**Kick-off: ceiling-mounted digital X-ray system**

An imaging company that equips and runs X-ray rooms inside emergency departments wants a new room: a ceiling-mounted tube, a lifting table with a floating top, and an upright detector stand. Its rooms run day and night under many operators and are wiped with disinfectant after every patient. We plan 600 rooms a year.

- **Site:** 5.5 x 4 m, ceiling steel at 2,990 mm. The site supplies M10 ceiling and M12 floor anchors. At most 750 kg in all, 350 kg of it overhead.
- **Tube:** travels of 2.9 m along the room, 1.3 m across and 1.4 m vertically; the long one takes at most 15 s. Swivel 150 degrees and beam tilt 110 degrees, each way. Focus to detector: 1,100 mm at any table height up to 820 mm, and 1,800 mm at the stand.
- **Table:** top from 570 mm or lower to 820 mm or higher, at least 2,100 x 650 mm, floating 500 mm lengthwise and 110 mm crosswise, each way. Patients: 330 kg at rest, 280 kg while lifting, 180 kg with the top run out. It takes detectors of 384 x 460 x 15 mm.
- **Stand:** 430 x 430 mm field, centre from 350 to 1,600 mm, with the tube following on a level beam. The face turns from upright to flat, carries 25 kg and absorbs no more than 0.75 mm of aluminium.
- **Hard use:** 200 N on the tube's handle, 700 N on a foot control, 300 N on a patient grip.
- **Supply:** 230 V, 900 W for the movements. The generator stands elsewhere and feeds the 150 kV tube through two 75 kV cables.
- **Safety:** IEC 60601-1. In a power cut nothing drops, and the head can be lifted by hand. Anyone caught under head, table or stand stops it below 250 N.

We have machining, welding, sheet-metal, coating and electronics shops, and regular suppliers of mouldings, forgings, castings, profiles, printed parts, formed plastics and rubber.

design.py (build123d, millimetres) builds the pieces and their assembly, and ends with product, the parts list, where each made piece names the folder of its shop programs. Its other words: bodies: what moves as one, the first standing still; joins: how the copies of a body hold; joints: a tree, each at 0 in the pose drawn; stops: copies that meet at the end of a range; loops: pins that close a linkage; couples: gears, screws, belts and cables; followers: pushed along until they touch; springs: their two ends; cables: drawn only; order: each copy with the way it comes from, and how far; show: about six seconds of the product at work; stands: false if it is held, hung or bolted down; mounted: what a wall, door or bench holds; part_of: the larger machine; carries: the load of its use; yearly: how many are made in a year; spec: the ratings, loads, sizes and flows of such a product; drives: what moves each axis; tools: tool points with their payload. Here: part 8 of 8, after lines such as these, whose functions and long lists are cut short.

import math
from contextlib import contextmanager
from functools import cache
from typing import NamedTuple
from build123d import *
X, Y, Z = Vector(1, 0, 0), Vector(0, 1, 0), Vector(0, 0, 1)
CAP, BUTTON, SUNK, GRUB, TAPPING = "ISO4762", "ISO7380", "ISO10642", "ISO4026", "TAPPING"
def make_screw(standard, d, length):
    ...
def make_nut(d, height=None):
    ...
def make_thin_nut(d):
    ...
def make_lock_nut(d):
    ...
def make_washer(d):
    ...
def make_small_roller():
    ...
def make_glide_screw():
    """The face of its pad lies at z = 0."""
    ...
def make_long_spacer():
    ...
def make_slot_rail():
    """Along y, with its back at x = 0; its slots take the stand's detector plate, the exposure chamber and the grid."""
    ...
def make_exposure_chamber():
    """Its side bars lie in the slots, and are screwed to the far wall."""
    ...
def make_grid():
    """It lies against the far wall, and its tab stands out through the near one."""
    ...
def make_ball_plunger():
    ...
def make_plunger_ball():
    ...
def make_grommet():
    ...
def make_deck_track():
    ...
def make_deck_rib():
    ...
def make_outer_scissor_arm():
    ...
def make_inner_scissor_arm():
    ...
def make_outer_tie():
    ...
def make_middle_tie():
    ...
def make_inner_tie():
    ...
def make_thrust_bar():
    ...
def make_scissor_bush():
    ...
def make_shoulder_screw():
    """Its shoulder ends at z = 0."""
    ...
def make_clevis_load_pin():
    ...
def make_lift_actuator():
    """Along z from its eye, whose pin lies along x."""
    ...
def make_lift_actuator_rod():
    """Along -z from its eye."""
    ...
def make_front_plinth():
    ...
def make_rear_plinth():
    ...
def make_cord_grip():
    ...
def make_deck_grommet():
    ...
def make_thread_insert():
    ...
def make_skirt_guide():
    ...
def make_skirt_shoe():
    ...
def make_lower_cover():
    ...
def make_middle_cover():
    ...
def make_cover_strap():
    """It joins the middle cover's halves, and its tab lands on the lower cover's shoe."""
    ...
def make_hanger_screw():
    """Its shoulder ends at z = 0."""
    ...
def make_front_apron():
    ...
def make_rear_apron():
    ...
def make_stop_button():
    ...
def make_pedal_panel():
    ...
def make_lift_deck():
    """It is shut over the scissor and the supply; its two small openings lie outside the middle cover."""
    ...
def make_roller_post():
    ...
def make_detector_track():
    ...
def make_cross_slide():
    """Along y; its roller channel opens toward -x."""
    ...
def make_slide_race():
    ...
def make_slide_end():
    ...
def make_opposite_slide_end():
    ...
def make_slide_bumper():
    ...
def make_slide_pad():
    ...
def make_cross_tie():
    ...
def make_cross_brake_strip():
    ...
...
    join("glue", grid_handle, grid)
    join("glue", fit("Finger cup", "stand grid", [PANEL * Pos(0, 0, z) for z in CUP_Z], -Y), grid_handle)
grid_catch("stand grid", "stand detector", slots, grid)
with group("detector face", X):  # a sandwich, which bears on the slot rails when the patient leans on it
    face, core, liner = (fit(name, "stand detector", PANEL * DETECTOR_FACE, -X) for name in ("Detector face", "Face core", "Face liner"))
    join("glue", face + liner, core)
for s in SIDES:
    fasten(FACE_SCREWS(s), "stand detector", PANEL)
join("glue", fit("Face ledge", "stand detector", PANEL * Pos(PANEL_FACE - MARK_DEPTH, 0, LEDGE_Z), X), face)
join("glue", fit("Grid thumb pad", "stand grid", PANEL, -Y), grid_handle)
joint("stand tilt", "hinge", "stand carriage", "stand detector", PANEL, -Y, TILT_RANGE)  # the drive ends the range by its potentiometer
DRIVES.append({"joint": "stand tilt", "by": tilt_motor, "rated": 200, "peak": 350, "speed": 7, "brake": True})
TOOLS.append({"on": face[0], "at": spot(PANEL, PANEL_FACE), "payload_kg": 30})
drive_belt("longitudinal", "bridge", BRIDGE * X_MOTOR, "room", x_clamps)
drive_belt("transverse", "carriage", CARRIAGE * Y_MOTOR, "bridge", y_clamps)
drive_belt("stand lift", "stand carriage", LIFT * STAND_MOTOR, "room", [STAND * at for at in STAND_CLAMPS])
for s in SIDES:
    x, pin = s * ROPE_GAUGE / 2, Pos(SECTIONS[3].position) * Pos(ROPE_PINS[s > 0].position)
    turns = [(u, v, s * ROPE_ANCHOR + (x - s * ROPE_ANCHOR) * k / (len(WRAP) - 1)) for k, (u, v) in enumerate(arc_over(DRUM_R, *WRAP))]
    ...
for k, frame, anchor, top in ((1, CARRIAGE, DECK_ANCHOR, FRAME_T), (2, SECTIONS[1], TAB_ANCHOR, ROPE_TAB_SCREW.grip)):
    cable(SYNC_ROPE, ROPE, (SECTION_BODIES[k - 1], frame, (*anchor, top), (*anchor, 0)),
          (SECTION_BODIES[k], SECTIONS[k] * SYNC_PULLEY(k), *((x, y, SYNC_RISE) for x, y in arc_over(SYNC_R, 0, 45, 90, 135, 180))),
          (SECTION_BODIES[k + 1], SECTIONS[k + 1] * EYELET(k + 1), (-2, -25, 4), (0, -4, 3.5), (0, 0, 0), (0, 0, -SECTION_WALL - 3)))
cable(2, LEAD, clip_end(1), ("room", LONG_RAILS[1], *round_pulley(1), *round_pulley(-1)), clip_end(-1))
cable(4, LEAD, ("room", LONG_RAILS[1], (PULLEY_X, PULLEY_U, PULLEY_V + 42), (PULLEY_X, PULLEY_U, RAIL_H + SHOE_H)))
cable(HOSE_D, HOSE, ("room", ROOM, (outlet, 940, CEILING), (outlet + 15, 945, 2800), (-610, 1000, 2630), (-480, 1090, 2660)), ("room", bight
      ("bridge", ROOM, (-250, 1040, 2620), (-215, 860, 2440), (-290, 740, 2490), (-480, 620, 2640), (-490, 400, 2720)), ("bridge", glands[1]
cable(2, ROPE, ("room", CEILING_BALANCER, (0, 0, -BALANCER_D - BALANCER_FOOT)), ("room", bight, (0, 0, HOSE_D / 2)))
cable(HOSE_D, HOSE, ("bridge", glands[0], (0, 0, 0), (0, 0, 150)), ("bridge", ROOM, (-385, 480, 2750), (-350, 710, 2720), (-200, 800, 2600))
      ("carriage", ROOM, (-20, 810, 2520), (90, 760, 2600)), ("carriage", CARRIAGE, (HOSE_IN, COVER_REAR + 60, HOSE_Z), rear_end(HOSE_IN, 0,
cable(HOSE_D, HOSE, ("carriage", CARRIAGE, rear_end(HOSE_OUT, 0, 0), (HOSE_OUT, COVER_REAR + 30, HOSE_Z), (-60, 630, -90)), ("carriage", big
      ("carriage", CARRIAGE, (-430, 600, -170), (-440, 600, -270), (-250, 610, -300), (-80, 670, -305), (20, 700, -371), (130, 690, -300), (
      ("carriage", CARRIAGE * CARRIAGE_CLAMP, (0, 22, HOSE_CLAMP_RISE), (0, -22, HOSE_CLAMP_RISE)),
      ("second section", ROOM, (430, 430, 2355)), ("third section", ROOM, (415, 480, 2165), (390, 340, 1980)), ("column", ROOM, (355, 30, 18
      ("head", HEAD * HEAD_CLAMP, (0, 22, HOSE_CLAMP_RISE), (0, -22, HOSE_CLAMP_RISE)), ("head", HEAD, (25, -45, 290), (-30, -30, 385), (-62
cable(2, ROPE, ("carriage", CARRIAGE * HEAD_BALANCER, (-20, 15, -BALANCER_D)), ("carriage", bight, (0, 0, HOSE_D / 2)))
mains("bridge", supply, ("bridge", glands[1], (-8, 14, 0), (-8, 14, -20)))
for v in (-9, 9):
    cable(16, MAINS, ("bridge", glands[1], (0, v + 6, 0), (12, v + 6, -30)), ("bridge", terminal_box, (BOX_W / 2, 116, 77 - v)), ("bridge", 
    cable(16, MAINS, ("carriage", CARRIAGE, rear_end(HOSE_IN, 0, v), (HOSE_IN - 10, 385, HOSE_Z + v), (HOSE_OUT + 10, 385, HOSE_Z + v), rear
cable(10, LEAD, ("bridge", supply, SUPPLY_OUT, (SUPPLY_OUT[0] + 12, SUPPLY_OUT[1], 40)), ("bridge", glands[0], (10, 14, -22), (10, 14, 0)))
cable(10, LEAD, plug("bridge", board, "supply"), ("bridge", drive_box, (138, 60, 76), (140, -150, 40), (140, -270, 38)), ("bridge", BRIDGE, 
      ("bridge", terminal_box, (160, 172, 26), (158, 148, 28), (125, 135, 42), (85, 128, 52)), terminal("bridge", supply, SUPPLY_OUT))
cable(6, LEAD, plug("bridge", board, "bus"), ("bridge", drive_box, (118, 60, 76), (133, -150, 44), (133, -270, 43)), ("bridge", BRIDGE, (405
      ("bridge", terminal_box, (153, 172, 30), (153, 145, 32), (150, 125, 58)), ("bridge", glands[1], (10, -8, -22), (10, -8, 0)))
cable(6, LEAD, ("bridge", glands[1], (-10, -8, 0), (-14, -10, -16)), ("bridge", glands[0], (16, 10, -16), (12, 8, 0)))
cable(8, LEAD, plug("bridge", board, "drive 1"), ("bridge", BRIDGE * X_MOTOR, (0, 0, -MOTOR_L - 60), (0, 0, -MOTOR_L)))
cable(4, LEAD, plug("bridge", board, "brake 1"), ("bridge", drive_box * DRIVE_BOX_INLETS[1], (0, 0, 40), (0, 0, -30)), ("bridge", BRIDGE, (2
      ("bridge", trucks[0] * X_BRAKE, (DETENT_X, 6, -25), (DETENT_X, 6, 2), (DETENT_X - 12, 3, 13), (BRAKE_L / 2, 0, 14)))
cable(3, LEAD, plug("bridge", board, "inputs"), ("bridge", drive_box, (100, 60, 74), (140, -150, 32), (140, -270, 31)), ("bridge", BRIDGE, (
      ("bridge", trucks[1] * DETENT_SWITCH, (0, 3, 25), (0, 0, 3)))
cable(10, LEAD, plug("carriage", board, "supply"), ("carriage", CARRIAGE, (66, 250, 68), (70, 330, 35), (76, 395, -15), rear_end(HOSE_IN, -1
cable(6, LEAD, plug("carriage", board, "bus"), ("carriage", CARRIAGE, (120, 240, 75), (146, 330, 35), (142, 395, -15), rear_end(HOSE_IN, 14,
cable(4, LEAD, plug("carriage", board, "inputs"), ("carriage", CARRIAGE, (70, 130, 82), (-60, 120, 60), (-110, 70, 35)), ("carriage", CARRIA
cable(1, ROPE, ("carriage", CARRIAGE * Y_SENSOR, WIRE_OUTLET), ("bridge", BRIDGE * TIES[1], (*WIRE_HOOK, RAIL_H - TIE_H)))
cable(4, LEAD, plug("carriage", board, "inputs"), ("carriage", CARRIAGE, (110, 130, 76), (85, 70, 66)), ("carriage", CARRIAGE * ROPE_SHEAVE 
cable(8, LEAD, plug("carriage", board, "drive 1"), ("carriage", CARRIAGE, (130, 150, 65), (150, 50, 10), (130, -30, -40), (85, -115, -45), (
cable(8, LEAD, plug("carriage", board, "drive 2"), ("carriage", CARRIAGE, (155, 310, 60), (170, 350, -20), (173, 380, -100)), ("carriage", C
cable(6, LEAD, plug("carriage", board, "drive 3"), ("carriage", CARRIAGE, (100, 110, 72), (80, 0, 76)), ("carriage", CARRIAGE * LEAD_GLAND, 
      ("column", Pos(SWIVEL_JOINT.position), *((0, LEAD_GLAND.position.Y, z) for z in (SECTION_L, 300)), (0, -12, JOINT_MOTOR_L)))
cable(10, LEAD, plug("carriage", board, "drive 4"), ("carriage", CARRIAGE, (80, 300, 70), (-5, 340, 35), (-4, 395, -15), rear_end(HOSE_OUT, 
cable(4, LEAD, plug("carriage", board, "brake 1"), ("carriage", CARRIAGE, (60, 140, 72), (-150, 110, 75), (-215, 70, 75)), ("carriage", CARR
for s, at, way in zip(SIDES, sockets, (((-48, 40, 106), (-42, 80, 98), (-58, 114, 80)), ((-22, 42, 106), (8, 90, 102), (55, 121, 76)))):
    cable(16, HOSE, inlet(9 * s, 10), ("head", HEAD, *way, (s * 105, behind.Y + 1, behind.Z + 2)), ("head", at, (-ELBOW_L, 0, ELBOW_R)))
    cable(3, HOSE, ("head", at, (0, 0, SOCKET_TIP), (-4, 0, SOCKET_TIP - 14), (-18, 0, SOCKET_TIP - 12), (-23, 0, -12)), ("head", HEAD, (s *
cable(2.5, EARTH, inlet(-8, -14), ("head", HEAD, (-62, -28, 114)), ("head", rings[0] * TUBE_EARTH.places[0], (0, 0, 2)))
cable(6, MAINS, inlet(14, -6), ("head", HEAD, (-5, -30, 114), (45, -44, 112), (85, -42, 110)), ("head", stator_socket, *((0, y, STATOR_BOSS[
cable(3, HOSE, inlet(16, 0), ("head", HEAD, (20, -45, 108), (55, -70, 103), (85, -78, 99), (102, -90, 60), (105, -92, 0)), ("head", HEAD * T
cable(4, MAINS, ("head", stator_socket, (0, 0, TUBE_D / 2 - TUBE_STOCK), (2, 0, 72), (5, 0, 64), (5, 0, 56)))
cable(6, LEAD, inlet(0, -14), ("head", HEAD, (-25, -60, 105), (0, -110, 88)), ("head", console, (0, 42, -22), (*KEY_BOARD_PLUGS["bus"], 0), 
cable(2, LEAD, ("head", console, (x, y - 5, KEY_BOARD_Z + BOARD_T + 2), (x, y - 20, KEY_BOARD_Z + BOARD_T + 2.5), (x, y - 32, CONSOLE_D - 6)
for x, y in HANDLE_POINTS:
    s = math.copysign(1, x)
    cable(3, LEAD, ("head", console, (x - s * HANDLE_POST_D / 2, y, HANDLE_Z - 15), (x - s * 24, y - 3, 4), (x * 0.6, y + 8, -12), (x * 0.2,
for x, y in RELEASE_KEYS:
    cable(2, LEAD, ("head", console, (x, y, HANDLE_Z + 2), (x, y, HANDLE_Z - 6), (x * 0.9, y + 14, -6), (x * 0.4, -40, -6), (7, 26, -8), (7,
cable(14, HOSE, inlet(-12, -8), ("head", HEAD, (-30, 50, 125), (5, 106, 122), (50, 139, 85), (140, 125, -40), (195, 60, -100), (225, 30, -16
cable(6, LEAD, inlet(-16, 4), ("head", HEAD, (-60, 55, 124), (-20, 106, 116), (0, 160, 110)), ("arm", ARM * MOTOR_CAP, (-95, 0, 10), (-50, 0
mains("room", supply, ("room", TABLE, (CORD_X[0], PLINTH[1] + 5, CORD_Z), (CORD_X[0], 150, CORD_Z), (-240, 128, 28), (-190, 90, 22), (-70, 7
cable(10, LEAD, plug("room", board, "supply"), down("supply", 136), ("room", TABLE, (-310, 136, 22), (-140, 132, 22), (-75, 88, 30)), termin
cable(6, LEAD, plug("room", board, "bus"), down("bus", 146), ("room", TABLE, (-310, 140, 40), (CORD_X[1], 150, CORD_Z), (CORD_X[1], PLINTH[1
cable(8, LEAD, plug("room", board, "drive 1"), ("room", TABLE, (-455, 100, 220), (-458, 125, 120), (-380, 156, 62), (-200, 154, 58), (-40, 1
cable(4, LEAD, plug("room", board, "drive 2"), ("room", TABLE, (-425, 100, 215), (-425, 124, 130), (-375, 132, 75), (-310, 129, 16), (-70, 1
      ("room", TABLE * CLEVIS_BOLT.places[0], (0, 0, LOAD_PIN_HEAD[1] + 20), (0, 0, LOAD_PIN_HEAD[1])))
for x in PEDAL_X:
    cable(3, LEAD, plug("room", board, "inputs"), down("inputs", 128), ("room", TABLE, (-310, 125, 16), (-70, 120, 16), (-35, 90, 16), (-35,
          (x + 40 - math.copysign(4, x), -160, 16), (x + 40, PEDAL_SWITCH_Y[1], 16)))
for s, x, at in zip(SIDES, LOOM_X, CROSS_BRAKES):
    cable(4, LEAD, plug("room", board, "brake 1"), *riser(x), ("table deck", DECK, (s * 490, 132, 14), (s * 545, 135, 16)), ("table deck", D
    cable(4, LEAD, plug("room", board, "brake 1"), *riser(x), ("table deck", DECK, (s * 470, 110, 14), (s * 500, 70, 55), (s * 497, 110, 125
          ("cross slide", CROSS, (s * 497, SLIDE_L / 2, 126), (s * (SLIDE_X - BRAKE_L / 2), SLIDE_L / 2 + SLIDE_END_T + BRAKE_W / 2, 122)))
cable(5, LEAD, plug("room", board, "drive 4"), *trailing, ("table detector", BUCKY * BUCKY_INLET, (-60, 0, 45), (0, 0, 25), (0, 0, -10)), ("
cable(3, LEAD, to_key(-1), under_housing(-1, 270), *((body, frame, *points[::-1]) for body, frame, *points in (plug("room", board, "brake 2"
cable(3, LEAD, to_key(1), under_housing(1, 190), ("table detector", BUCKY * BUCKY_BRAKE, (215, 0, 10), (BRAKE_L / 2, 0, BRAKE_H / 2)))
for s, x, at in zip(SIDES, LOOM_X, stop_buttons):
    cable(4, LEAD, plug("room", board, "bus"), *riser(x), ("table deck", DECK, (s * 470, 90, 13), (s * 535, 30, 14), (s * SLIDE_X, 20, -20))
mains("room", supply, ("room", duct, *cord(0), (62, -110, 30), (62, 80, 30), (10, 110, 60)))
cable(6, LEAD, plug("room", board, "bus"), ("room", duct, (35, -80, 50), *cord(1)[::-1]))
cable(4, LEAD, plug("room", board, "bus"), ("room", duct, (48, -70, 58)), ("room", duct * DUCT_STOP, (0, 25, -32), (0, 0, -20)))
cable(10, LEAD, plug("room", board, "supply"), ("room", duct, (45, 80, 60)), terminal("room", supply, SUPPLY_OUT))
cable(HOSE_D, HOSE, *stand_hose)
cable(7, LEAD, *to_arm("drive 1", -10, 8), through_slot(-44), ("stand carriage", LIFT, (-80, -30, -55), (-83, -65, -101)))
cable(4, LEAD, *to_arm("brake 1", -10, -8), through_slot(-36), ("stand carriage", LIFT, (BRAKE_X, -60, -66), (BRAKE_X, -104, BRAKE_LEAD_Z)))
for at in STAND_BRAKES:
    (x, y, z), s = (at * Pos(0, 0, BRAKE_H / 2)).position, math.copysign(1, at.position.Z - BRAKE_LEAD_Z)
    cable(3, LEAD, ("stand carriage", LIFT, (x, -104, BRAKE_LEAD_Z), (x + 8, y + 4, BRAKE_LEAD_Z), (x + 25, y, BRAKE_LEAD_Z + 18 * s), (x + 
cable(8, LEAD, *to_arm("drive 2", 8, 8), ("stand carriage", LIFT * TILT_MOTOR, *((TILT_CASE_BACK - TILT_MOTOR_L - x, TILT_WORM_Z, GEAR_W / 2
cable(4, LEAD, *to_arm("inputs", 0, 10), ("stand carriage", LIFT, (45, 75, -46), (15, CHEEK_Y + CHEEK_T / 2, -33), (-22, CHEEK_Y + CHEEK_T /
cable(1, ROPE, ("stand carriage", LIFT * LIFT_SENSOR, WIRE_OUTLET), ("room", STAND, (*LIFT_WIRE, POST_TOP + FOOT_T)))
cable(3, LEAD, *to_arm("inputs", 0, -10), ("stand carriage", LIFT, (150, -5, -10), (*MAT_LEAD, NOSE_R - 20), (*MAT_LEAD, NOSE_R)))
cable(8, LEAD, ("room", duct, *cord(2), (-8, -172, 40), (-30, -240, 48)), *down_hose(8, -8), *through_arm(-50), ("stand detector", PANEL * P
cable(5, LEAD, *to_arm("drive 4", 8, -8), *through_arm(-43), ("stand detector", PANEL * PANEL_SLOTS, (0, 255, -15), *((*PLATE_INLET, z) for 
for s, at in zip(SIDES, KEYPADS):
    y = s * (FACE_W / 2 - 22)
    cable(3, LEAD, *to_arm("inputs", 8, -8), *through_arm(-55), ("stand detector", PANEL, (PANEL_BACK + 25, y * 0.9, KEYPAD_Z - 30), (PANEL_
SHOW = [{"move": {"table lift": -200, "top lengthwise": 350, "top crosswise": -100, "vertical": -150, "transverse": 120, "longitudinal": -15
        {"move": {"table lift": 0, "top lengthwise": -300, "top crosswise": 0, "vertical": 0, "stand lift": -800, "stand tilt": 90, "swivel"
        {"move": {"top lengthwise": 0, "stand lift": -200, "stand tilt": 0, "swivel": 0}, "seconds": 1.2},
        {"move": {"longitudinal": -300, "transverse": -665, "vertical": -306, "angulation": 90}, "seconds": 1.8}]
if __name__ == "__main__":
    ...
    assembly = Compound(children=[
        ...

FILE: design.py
        *[at * make_outer_scissor_arm() for at in AT["Outer scissor arm"]],  # Outer scissor arm
        *[at * make_outer_tie() for at in AT["Outer tie"]],  # Outer tie
        *[at * make_middle_tie() for at in AT["Middle tie"]],  # Middle tie
        *[at * make_scissor_bush() for at in AT["Scissor bush"]],  # Scissor bush
        *[at * make_inner_scissor_arm() for at in AT["Inner scissor arm"]],  # Inner scissor arm
        *[at * make_inner_tie() for at in AT["Inner tie"]],  # Inner tie
        *[at * make_shoulder_screw() for at in AT["Shoulder screw"]],  # Shoulder screw
        AT["Lift actuator"][0] * make_lift_actuator(),  # Lift actuator-1
        AT["Lift actuator rod"][0] * make_lift_actuator_rod(),  # Lift actuator rod-1
        AT["Thrust bar"][0] * make_thrust_bar(),  # Thrust bar-1
        AT["Clevis load pin"][0] * make_clevis_load_pin(),  # Clevis load pin-1
        AT["Front plinth"][0] * make_front_plinth(),  # Front plinth-1
        *[at * make_skirt_guide() for at in AT["Skirt guide"]],  # Skirt guide
        *[at * make_thread_insert() for at in AT["Thread insert"]],  # Thread insert
        AT["Rear plinth"][0] * make_rear_plinth(),  # Rear plinth-1
        *[at * make_cord_grip() for at in AT["Cord grip"]],  # Cord grip
        AT["Pedal panel"][0] * make_pedal_panel(),  # Pedal panel-1
        AT["Lift deck"][0] * make_lift_deck(),  # Lift deck-1
        *[at * make_deck_track() for at in AT["Deck track"]],  # Deck track
        *[at * make_deck_rib() for at in AT["Deck rib"]],  # Deck rib
        *[at * make_roller_post() for at in AT["Roller post"]],  # Roller post
        *[at * make_detector_track() for at in AT["Detector track"]],  # Detector track
        *[at * make_hanger_screw() for at in AT["Hanger screw"]],  # Hanger screw
        *[at * make_deck_grommet() for at in AT["Deck grommet"]],  # Deck grommet
        *[at * make_skirt_shoe() for at in AT["Skirt shoe"]],  # Skirt shoe
        *[at * make_lower_cover() for at in AT["Lower cover"]],  # Lower cover
        *[at * make_middle_cover() for at in AT["Middle cover"]],  # Middle cover
        *[at * make_cover_strap() for at in AT["Cover strap"]],  # Cover strap
        *[at * make_detector_hanger() for at in AT["Detector hanger"]],  # Detector hanger
        *[at * make_small_roller() for at in AT["Small roller"]],  # Small roller
        *[at * make_glide_screw() for at in AT["Glide screw"]],  # Glide screw
        AT["Detector brake strip"][0] * make_detector_brake_strip(),  # Detector brake strip-1
        AT["Detector housing"][0] * make_detector_housing(),  # Detector housing-1
        AT["Release bar"][0] * make_release_bar(),  # Release bar-1
        *[at * make_slot_rail() for at in AT["Slot rail"]],  # Slot rail
        *[at * make_tray_runner() for at in AT["Tray runner"]],  # Tray runner
        *[at * make_runner_bar() for at in AT["Runner bar"]],  # Runner bar
        AT["Detector tray"][0] * make_detector_tray(),  # Detector tray-1
        AT["Detector nest"][0] * make_detector_nest(),  # Detector nest-1
        AT["Wireless detector"][0] * make_wireless_detector(),  # Wireless detector-1
        *[at * make_exposure_chamber() for at in AT["Exposure chamber"]],  # Exposure chamber
        *[at * make_grid() for at in AT["Grid"]],  # Grid
        *[at * make_ball_plunger() for at in AT["Ball plunger"]],  # Ball plunger
        *[at * make_plunger_ball() for at in AT["Plunger ball"]],  # Plunger ball
        AT["Detector lid"][0] * make_detector_lid(),  # Detector lid-1
        AT["Detector bezel"][0] * make_detector_bezel(),  # Detector bezel-1
        AT["Grid pull"][0] * make_grid_pull(),  # Grid pull-1
        *[at * make_cross_slide() for at in AT["Cross slide"]],  # Cross slide
        *[at * make_cross_brake_strip() for at in AT["Cross brake strip"]],  # Cross brake strip
        *[at * make_slide_race() for at in AT["Slide race"]],  # Slide race
        AT["Cross tie"][0] * make_cross_tie(),  # Cross tie-1
        *[at * make_opposite_slide_end() for at in AT["Opposite slide end"]],  # Opposite slide end
        *[at * make_slide_pad() for at in AT["Slide pad"]],  # Slide pad
        *[at * make_slide_bumper() for at in AT["Slide bumper"]],  # Slide bumper
        *[at * make_slide_end() for at in AT["Slide end"]],  # Slide end
        AT["Front apron"][0] * make_front_apron(),  # Front apron-1
        AT["Rear apron"][0] * make_rear_apron(),  # Rear apron-1
        *[at * make_stop_button() for at in AT["Stop button"]],  # Stop button
        AT["Top core"][0] * make_top_core(),  # Top core-1
        *[at * make_top_skin() for at in AT["Top skin"]],  # Top skin
        *[at * make_edge_rail() for at in AT["Edge rail"]],  # Edge rail
        AT["Top brake strip"][0] * make_top_brake_strip(),  # Top brake strip-1
        *[at * make_edge_race() for at in AT["Edge race"]],  # Edge race

        *[at * make_top_stop() for at in AT["Top stop"]],  # Top stop
        *[at * make_top_buffer() for at in AT["Top buffer"]],  # Top buffer
        *[at * make_left_rail_cap() for at in AT["Left rail cap"]],  # Left rail cap
        *[at * make_right_rail_cap() for at in AT["Right rail cap"]],  # Right rail cap
        *[at * make_top_edging() for at in AT["Top edging"]],  # Top edging
        AT["Stand foot"][0] * make_stand_foot(),  # Stand foot-1
        *[at * make_stand_post() for at in AT["Stand post"]],  # Stand post
        AT["Front strip"][0] * make_front_strip(),  # Front strip-1
        *[at * make_weight_rod() for at in AT["Weight rod"]],  # Weight rod
        AT["Stand brake strip"][0] * make_stand_brake_strip(),  # Stand brake strip-1
        AT["Weight core"][0] * make_weight_core(),  # Weight core-1
        *[at * make_weight_plate() for at in AT["Weight plate"]],  # Weight plate
        *[at * make_eye_bolt() for at in AT["Eye bolt"]],  # Eye bolt
        *[at * make_weight_glide() for at in AT["Weight glide"]],  # Weight glide
        AT["Far cheek"][0] * make_far_cheek(),  # Far cheek-1
        *[at * make_carriage_tie() for at in AT["Carriage tie"]],  # Carriage tie
        AT["Near cheek"][0] * make_near_cheek(),  # Near cheek-1
        *[at * make_arm_collar() for at in AT["Arm collar"]],  # Arm collar
        *[at * make_brake_packer() for at in AT["Brake packer"]],  # Brake packer
        AT["Tilt gearmotor"][0] * make_tilt_gearmotor(),  # Tilt gearmotor-1
        AT["Tilt gearmotor hub"][0] * make_tilt_gearmotor_hub(),  # Tilt gearmotor hub-1
        AT["Tilt shaft"][0] * make_tilt_shaft(),  # Tilt shaft-1
        AT["Tilt key"][0] * make_tilt_key(),  # Tilt key-1
        AT["Lower arm wrap"][0] * make_lower_arm_wrap(),  # Lower arm wrap-1
        AT["Upper arm wrap"][0] * make_upper_arm_wrap(),  # Upper arm wrap-1
        AT["Switch mat"][0] * make_switch_mat(),  # Switch mat-1
        AT["Stand head"][0] * make_stand_head(),  # Stand head-1
        *[at * make_rear_cover() for at in AT["Rear cover"]],  # Rear cover
        AT["Stand cap"][0] * make_stand_cap(),  # Stand cap-1
        AT["Panel tape"][0] * make_panel_tape(),  # Panel tape-1
        AT["Cap panel"][0] * make_cap_panel(),  # Cap panel-1
        AT["Duct plate"][0] * make_duct_plate(),  # Duct plate-1
        *[at * make_long_cord_grip() for at in AT["Long cord grip"]],  # Long cord grip
        *[at * make_long_spacer() for at in AT["Long spacer"]],  # Long spacer
        AT["Hose duct"][0] * make_hose_duct(),  # Hose duct-1
        AT["Stand stop button"][0] * make_stand_stop_button(),  # Stand stop button-1
        *[at * make_bracket_key() for at in AT["Bracket key"]],  # Bracket key
        *[at * make_tilt_bracket() for at in AT["Tilt bracket"]],  # Tilt bracket
        AT["Detector box"][0] * make_detector_box(),  # Detector box-1
        AT["Grommet"][0] * make_grommet(),  # Grommet-1
        *[at * make_patient_grip() for at in AT["Patient grip"]],  # Patient grip
        *[at * make_keypad_shell() for at in AT["Keypad shell"]],  # Keypad shell
        *[at * make_keypad() for at in AT["Keypad"]],  # Keypad
        *[at * make_keypad_back() for at in AT["Keypad back"]],  # Keypad back
        AT["Detector plate"][0] * make_detector_plate(),  # Detector plate-1
        AT["Fixed detector"][0] * make_fixed_detector(),  # Fixed detector-1
        AT["Near box side"][0] * make_near_box_side(),  # Near box side-1
        AT["Far box side"][0] * make_far_box_side(),  # Far box side-1
        AT["Store door"][0] * make_store_door(),  # Store door-1
        AT["Grid handle"][0] * make_grid_handle(),  # Grid handle-1
        *[at * make_finger_cup() for at in AT["Finger cup"]],  # Finger cup
        AT["Detector face"][0] * make_detector_face(),  # Detector face-1
        AT["Face core"][0] * make_face_core(),  # Face core-1
        AT["Face liner"][0] * make_face_liner(),  # Face liner-1
        AT["Face ledge"][0] * make_face_ledge(),  # Face ledge-1
        AT["Grid thumb pad"][0] * make_grid_thumb_pad(),  # Grid thumb pad-1
        *[at * make_lock_nut(10) for at in AT["Lock nut M10"]],  # Lock nut M10
        AT["Lock nut M12"][0] * make_lock_nut(12),  # Lock nut M12-1
        *[at * make_nut(4) for at in AT["Nut M4"]],  # Nut M4
        *[at * make_nut(6) for at in AT["Nut M6"]],  # Nut M6
        *[at * make_screw(BUTTON, 3, 6) for at in AT["Button screw M3x6"]],  # Button screw M3x6
        *[at * make_screw(BUTTON, 3, 8) for at in AT["Button screw M3x8"]],  # Button screw M3x8
        *[at * make_screw(BUTTON, 4, 10) for at in AT["Button screw M4x10"]],  # Button screw M4x10
        *[at * make_screw(BUTTON, 4, 12) for at in AT["Button screw M4x12"]],  # Button screw M4x12
        *[at * make_screw(BUTTON, 4, 6) for at in AT["Button screw M4x6"]],  # Button screw M4x6
        *[at * make_screw(BUTTON, 4, 8) for at in AT["Button screw M4x8"]],  # Button screw M4x8
        *[at * make_screw(BUTTON, 5, 10) for at in AT["Button screw M5x10"]],  # Button screw M5x10
        *[at * make_screw(BUTTON, 5, 16) for at in AT["Button screw M5x16"]],  # Button screw M5x16
        *[at * make_screw(BUTTON, 5, 8) for at in AT["Button screw M5x8"]],  # Button screw M5x8
        *[at * make_screw(BUTTON, 6, 12) for at in AT["Button screw M6x12"]],  # Button screw M6x12
        *[at * make_screw(BUTTON, 6, 16) for at in AT["Button screw M6x16"]],  # Button screw M6x16
        *[at * make_screw(BUTTON, 6, 35) for at in AT["Button screw M6x35"]],  # Button screw M6x35
        *[at * make_screw(CAP, 10, 100) for at in AT["Cap screw M10x100"]],  # Cap screw M10x100
        AT["Cap screw M10x130"][0] * make_screw(CAP, 10, 130),  # Cap screw M10x130-1
        *[at * make_screw(CAP, 10, 40) for at in AT["Anchor bolt M10x40"]],  # Anchor bolt M10x40
        AT["Cap screw M10x50"][0] * make_screw(CAP, 10, 50),  # Cap screw M10x50-1
        *[at * make_screw(CAP, 12, 40) for at in AT["Cap screw M12x40"]],  # Cap screw M12x40
        *[at * make_screw(CAP, 3, 16) for at in AT["Cap screw M3x16"]],  # Cap screw M3x16
        *[at * make_screw(CAP, 4, 12) for at in AT["Cap screw M4x12"]],  # Cap screw M4x12
        *[at * make_screw(CAP, 4, 16) for at in AT["Cap screw M4x16"]],  # Cap screw M4x16

        *[at * make_screw(CAP, 5, 16) for at in AT["Cap screw M5x16"]],  # Cap screw M5x16
        *[at * make_screw(CAP, 5, 20) for at in AT["Cap screw M5x20"]],  # Cap screw M5x20
        *[at * make_screw(CAP, 5, 25) for at in AT["Cap screw M5x25"]],  # Cap screw M5x25
        *[at * make_screw(CAP, 5, 35) for at in AT["Cap screw M5x35"]],  # Cap screw M5x35
        *[at * make_screw(CAP, 6, 10) for at in AT["Cap screw M6x10"]],  # Cap screw M6x10
        *[at * make_screw(CAP, 6, 16) for at in AT["Cap screw M6x16"]],  # Cap screw M6x16
        *[at * make_screw(CAP, 6, 25) for at in AT["Cap screw M6x25"]],  # Cap screw M6x25
        *[at * make_screw(CAP, 6, 30) for at in AT["Cap screw M6x30"]],  # Cap screw M6x30
        *[at * make_screw(CAP, 6, 35) for at in AT["Cap screw M6x35"]],  # Cap screw M6x35
        *[at * make_screw(CAP, 6, 45) for at in AT["Cap screw M6x45"]],  # Cap screw M6x45
        *[at * make_screw(CAP, 6, 8) for at in AT["Cap screw M6x8"]],  # Cap screw M6x8
        *[at * make_screw(CAP, 8, 16) for at in AT["Cap screw M8x16"]],  # Cap screw M8x16
        *[at * make_screw(CAP, 8, 20) for at in AT["Cap screw M8x20"]],  # Cap screw M8x20
        *[at * make_screw(CAP, 8, 25) for at in AT["Cap screw M8x25"]],  # Cap screw M8x25
        *[at * make_screw(GRUB, 4, 8) for at in AT["Set screw M4x8"]],  # Set screw M4x8
        *[at * make_screw(GRUB, 5, 5) for at in AT["Set screw M5x5"]],  # Set screw M5x5
        *[at * make_screw(GRUB, 5, 8) for at in AT["Set screw M5x8"]],  # Set screw M5x8
        *[at * make_screw(GRUB, 6, 12) for at in AT["Set screw M6x12"]],  # Set screw M6x12
        *[at * make_screw(GRUB, 6, 8) for at in AT["Set screw M6x8"]],  # Set screw M6x8
        *[at * make_screw(SUNK, 3, 8) for at in AT["Countersunk screw M3x8"]],  # Countersunk screw M3x8
        *[at * make_screw(SUNK, 4, 10) for at in AT["Countersunk screw M4x10"]],  # Countersunk screw M4x10
        *[at * make_screw(SUNK, 4, 12) for at in AT["Countersunk screw M4x12"]],  # Countersunk screw M4x12
        *[at * make_screw(SUNK, 4, 16) for at in AT["Countersunk screw M4x16"]],  # Countersunk screw M4x16
        *[at * make_screw(SUNK, 4, 20) for at in AT["Countersunk screw M4x20"]],  # Countersunk screw M4x20
        *[at * make_screw(SUNK, 4, 8) for at in AT["Countersunk screw M4x8"]],  # Countersunk screw M4x8
        *[at * make_screw(SUNK, 5, 12) for at in AT["Countersunk screw M5x12"]],  # Countersunk screw M5x12
        *[at * make_screw(SUNK, 5, 16) for at in AT["Countersunk screw M5x16"]],  # Countersunk screw M5x16
        *[at * make_screw(SUNK, 5, 20) for at in AT["Countersunk screw M5x20"]],  # Countersunk screw M5x20
        *[at * make_screw(SUNK, 6, 20) for at in AT["Countersunk screw M6x20"]],  # Countersunk screw M6x20
        *[at * make_screw(SUNK, 6, 25) for at in AT["Countersunk screw M6x25"]],  # Countersunk screw M6x25
        *[at * make_screw(SUNK, 8, 20) for at in AT["Countersunk screw M8x20"]],  # Countersunk screw M8x20
        *[at * make_screw(SUNK, 8, 30) for at in AT["Countersunk screw M8x30"]],  # Countersunk screw M8x30
        *[at * make_screw(SUNK, 8, 35) for at in AT["Countersunk screw M8x35"]],  # Countersunk screw M8x35
        *[at * make_screw(TAPPING, 2.9, 6.5) for at in AT["Tapping screw 2.9x6.5"]],  # Tapping screw 2.9x6.5
        *[at * make_screw(TAPPING, 2.9, 9.5) for at in AT["Tapping screw 2.9x9.5"]],  # Tapping screw 2.9x9.5
        *[at * make_screw(TAPPING, 4.2, 6.5) for at in AT["Tapping screw 4.2x6.5"]],  # Tapping screw 4.2x6.5
        *[at * make_screw(TAPPING, 4.2, 9.5) for at in AT["Tapping screw 4.2x9.5"]],  # Tapping screw 4.2x9.5
        *[at * make_thin_nut(10) for at in AT["Thin nut M10"]],  # Thin nut M10
        *[at * make_thin_nut(12) for at in AT["Thin nut M12"]],  # Thin nut M12
        *[at * make_washer(12) for at in AT["Washer M12"]],  # Washer M12
        AT["Washer M4"][0] * make_washer(4),  # Washer M4-1
        *[at * make_washer(6) for at in AT["Washer M6"]],  # Washer M6
    ])

product = {
    "name": "Ceiling-mounted digital X-ray system",
    "yearly": 600,
    "pieces": {name: piece for name, piece in PIECES.items() if name in AT},
    "bodies": BODIES,
    "joins": JOINS,
    "joints": JOINTS,
    "stops": STOPS,
    "loops": LOOPS,
    "couples": COUPLES,
    "followers": FOLLOWERS,
    "springs": SPRINGS,
    "drives": DRIVES,
    "tools": TOOLS,
    "carries": CARRIES,
    "cables": CABLES,
    "order": STEPS[0],
    "show": SHOW,
    "stands": False,
    "mounted": MOUNTED,
    "part_of": "X-ray room",
    "spec": {"grams": 650000, "volts": 230, "watts": 900,
             "loads": [{"on": "Handle-1", "newtons": 200, "way": list(-Y)}, {"on": "Pedal-2", "newtons": 700, "way": list(-Z)}, {"on": "Patient grip-1", "newtons": 300, "way": list(-Z)}]},
}
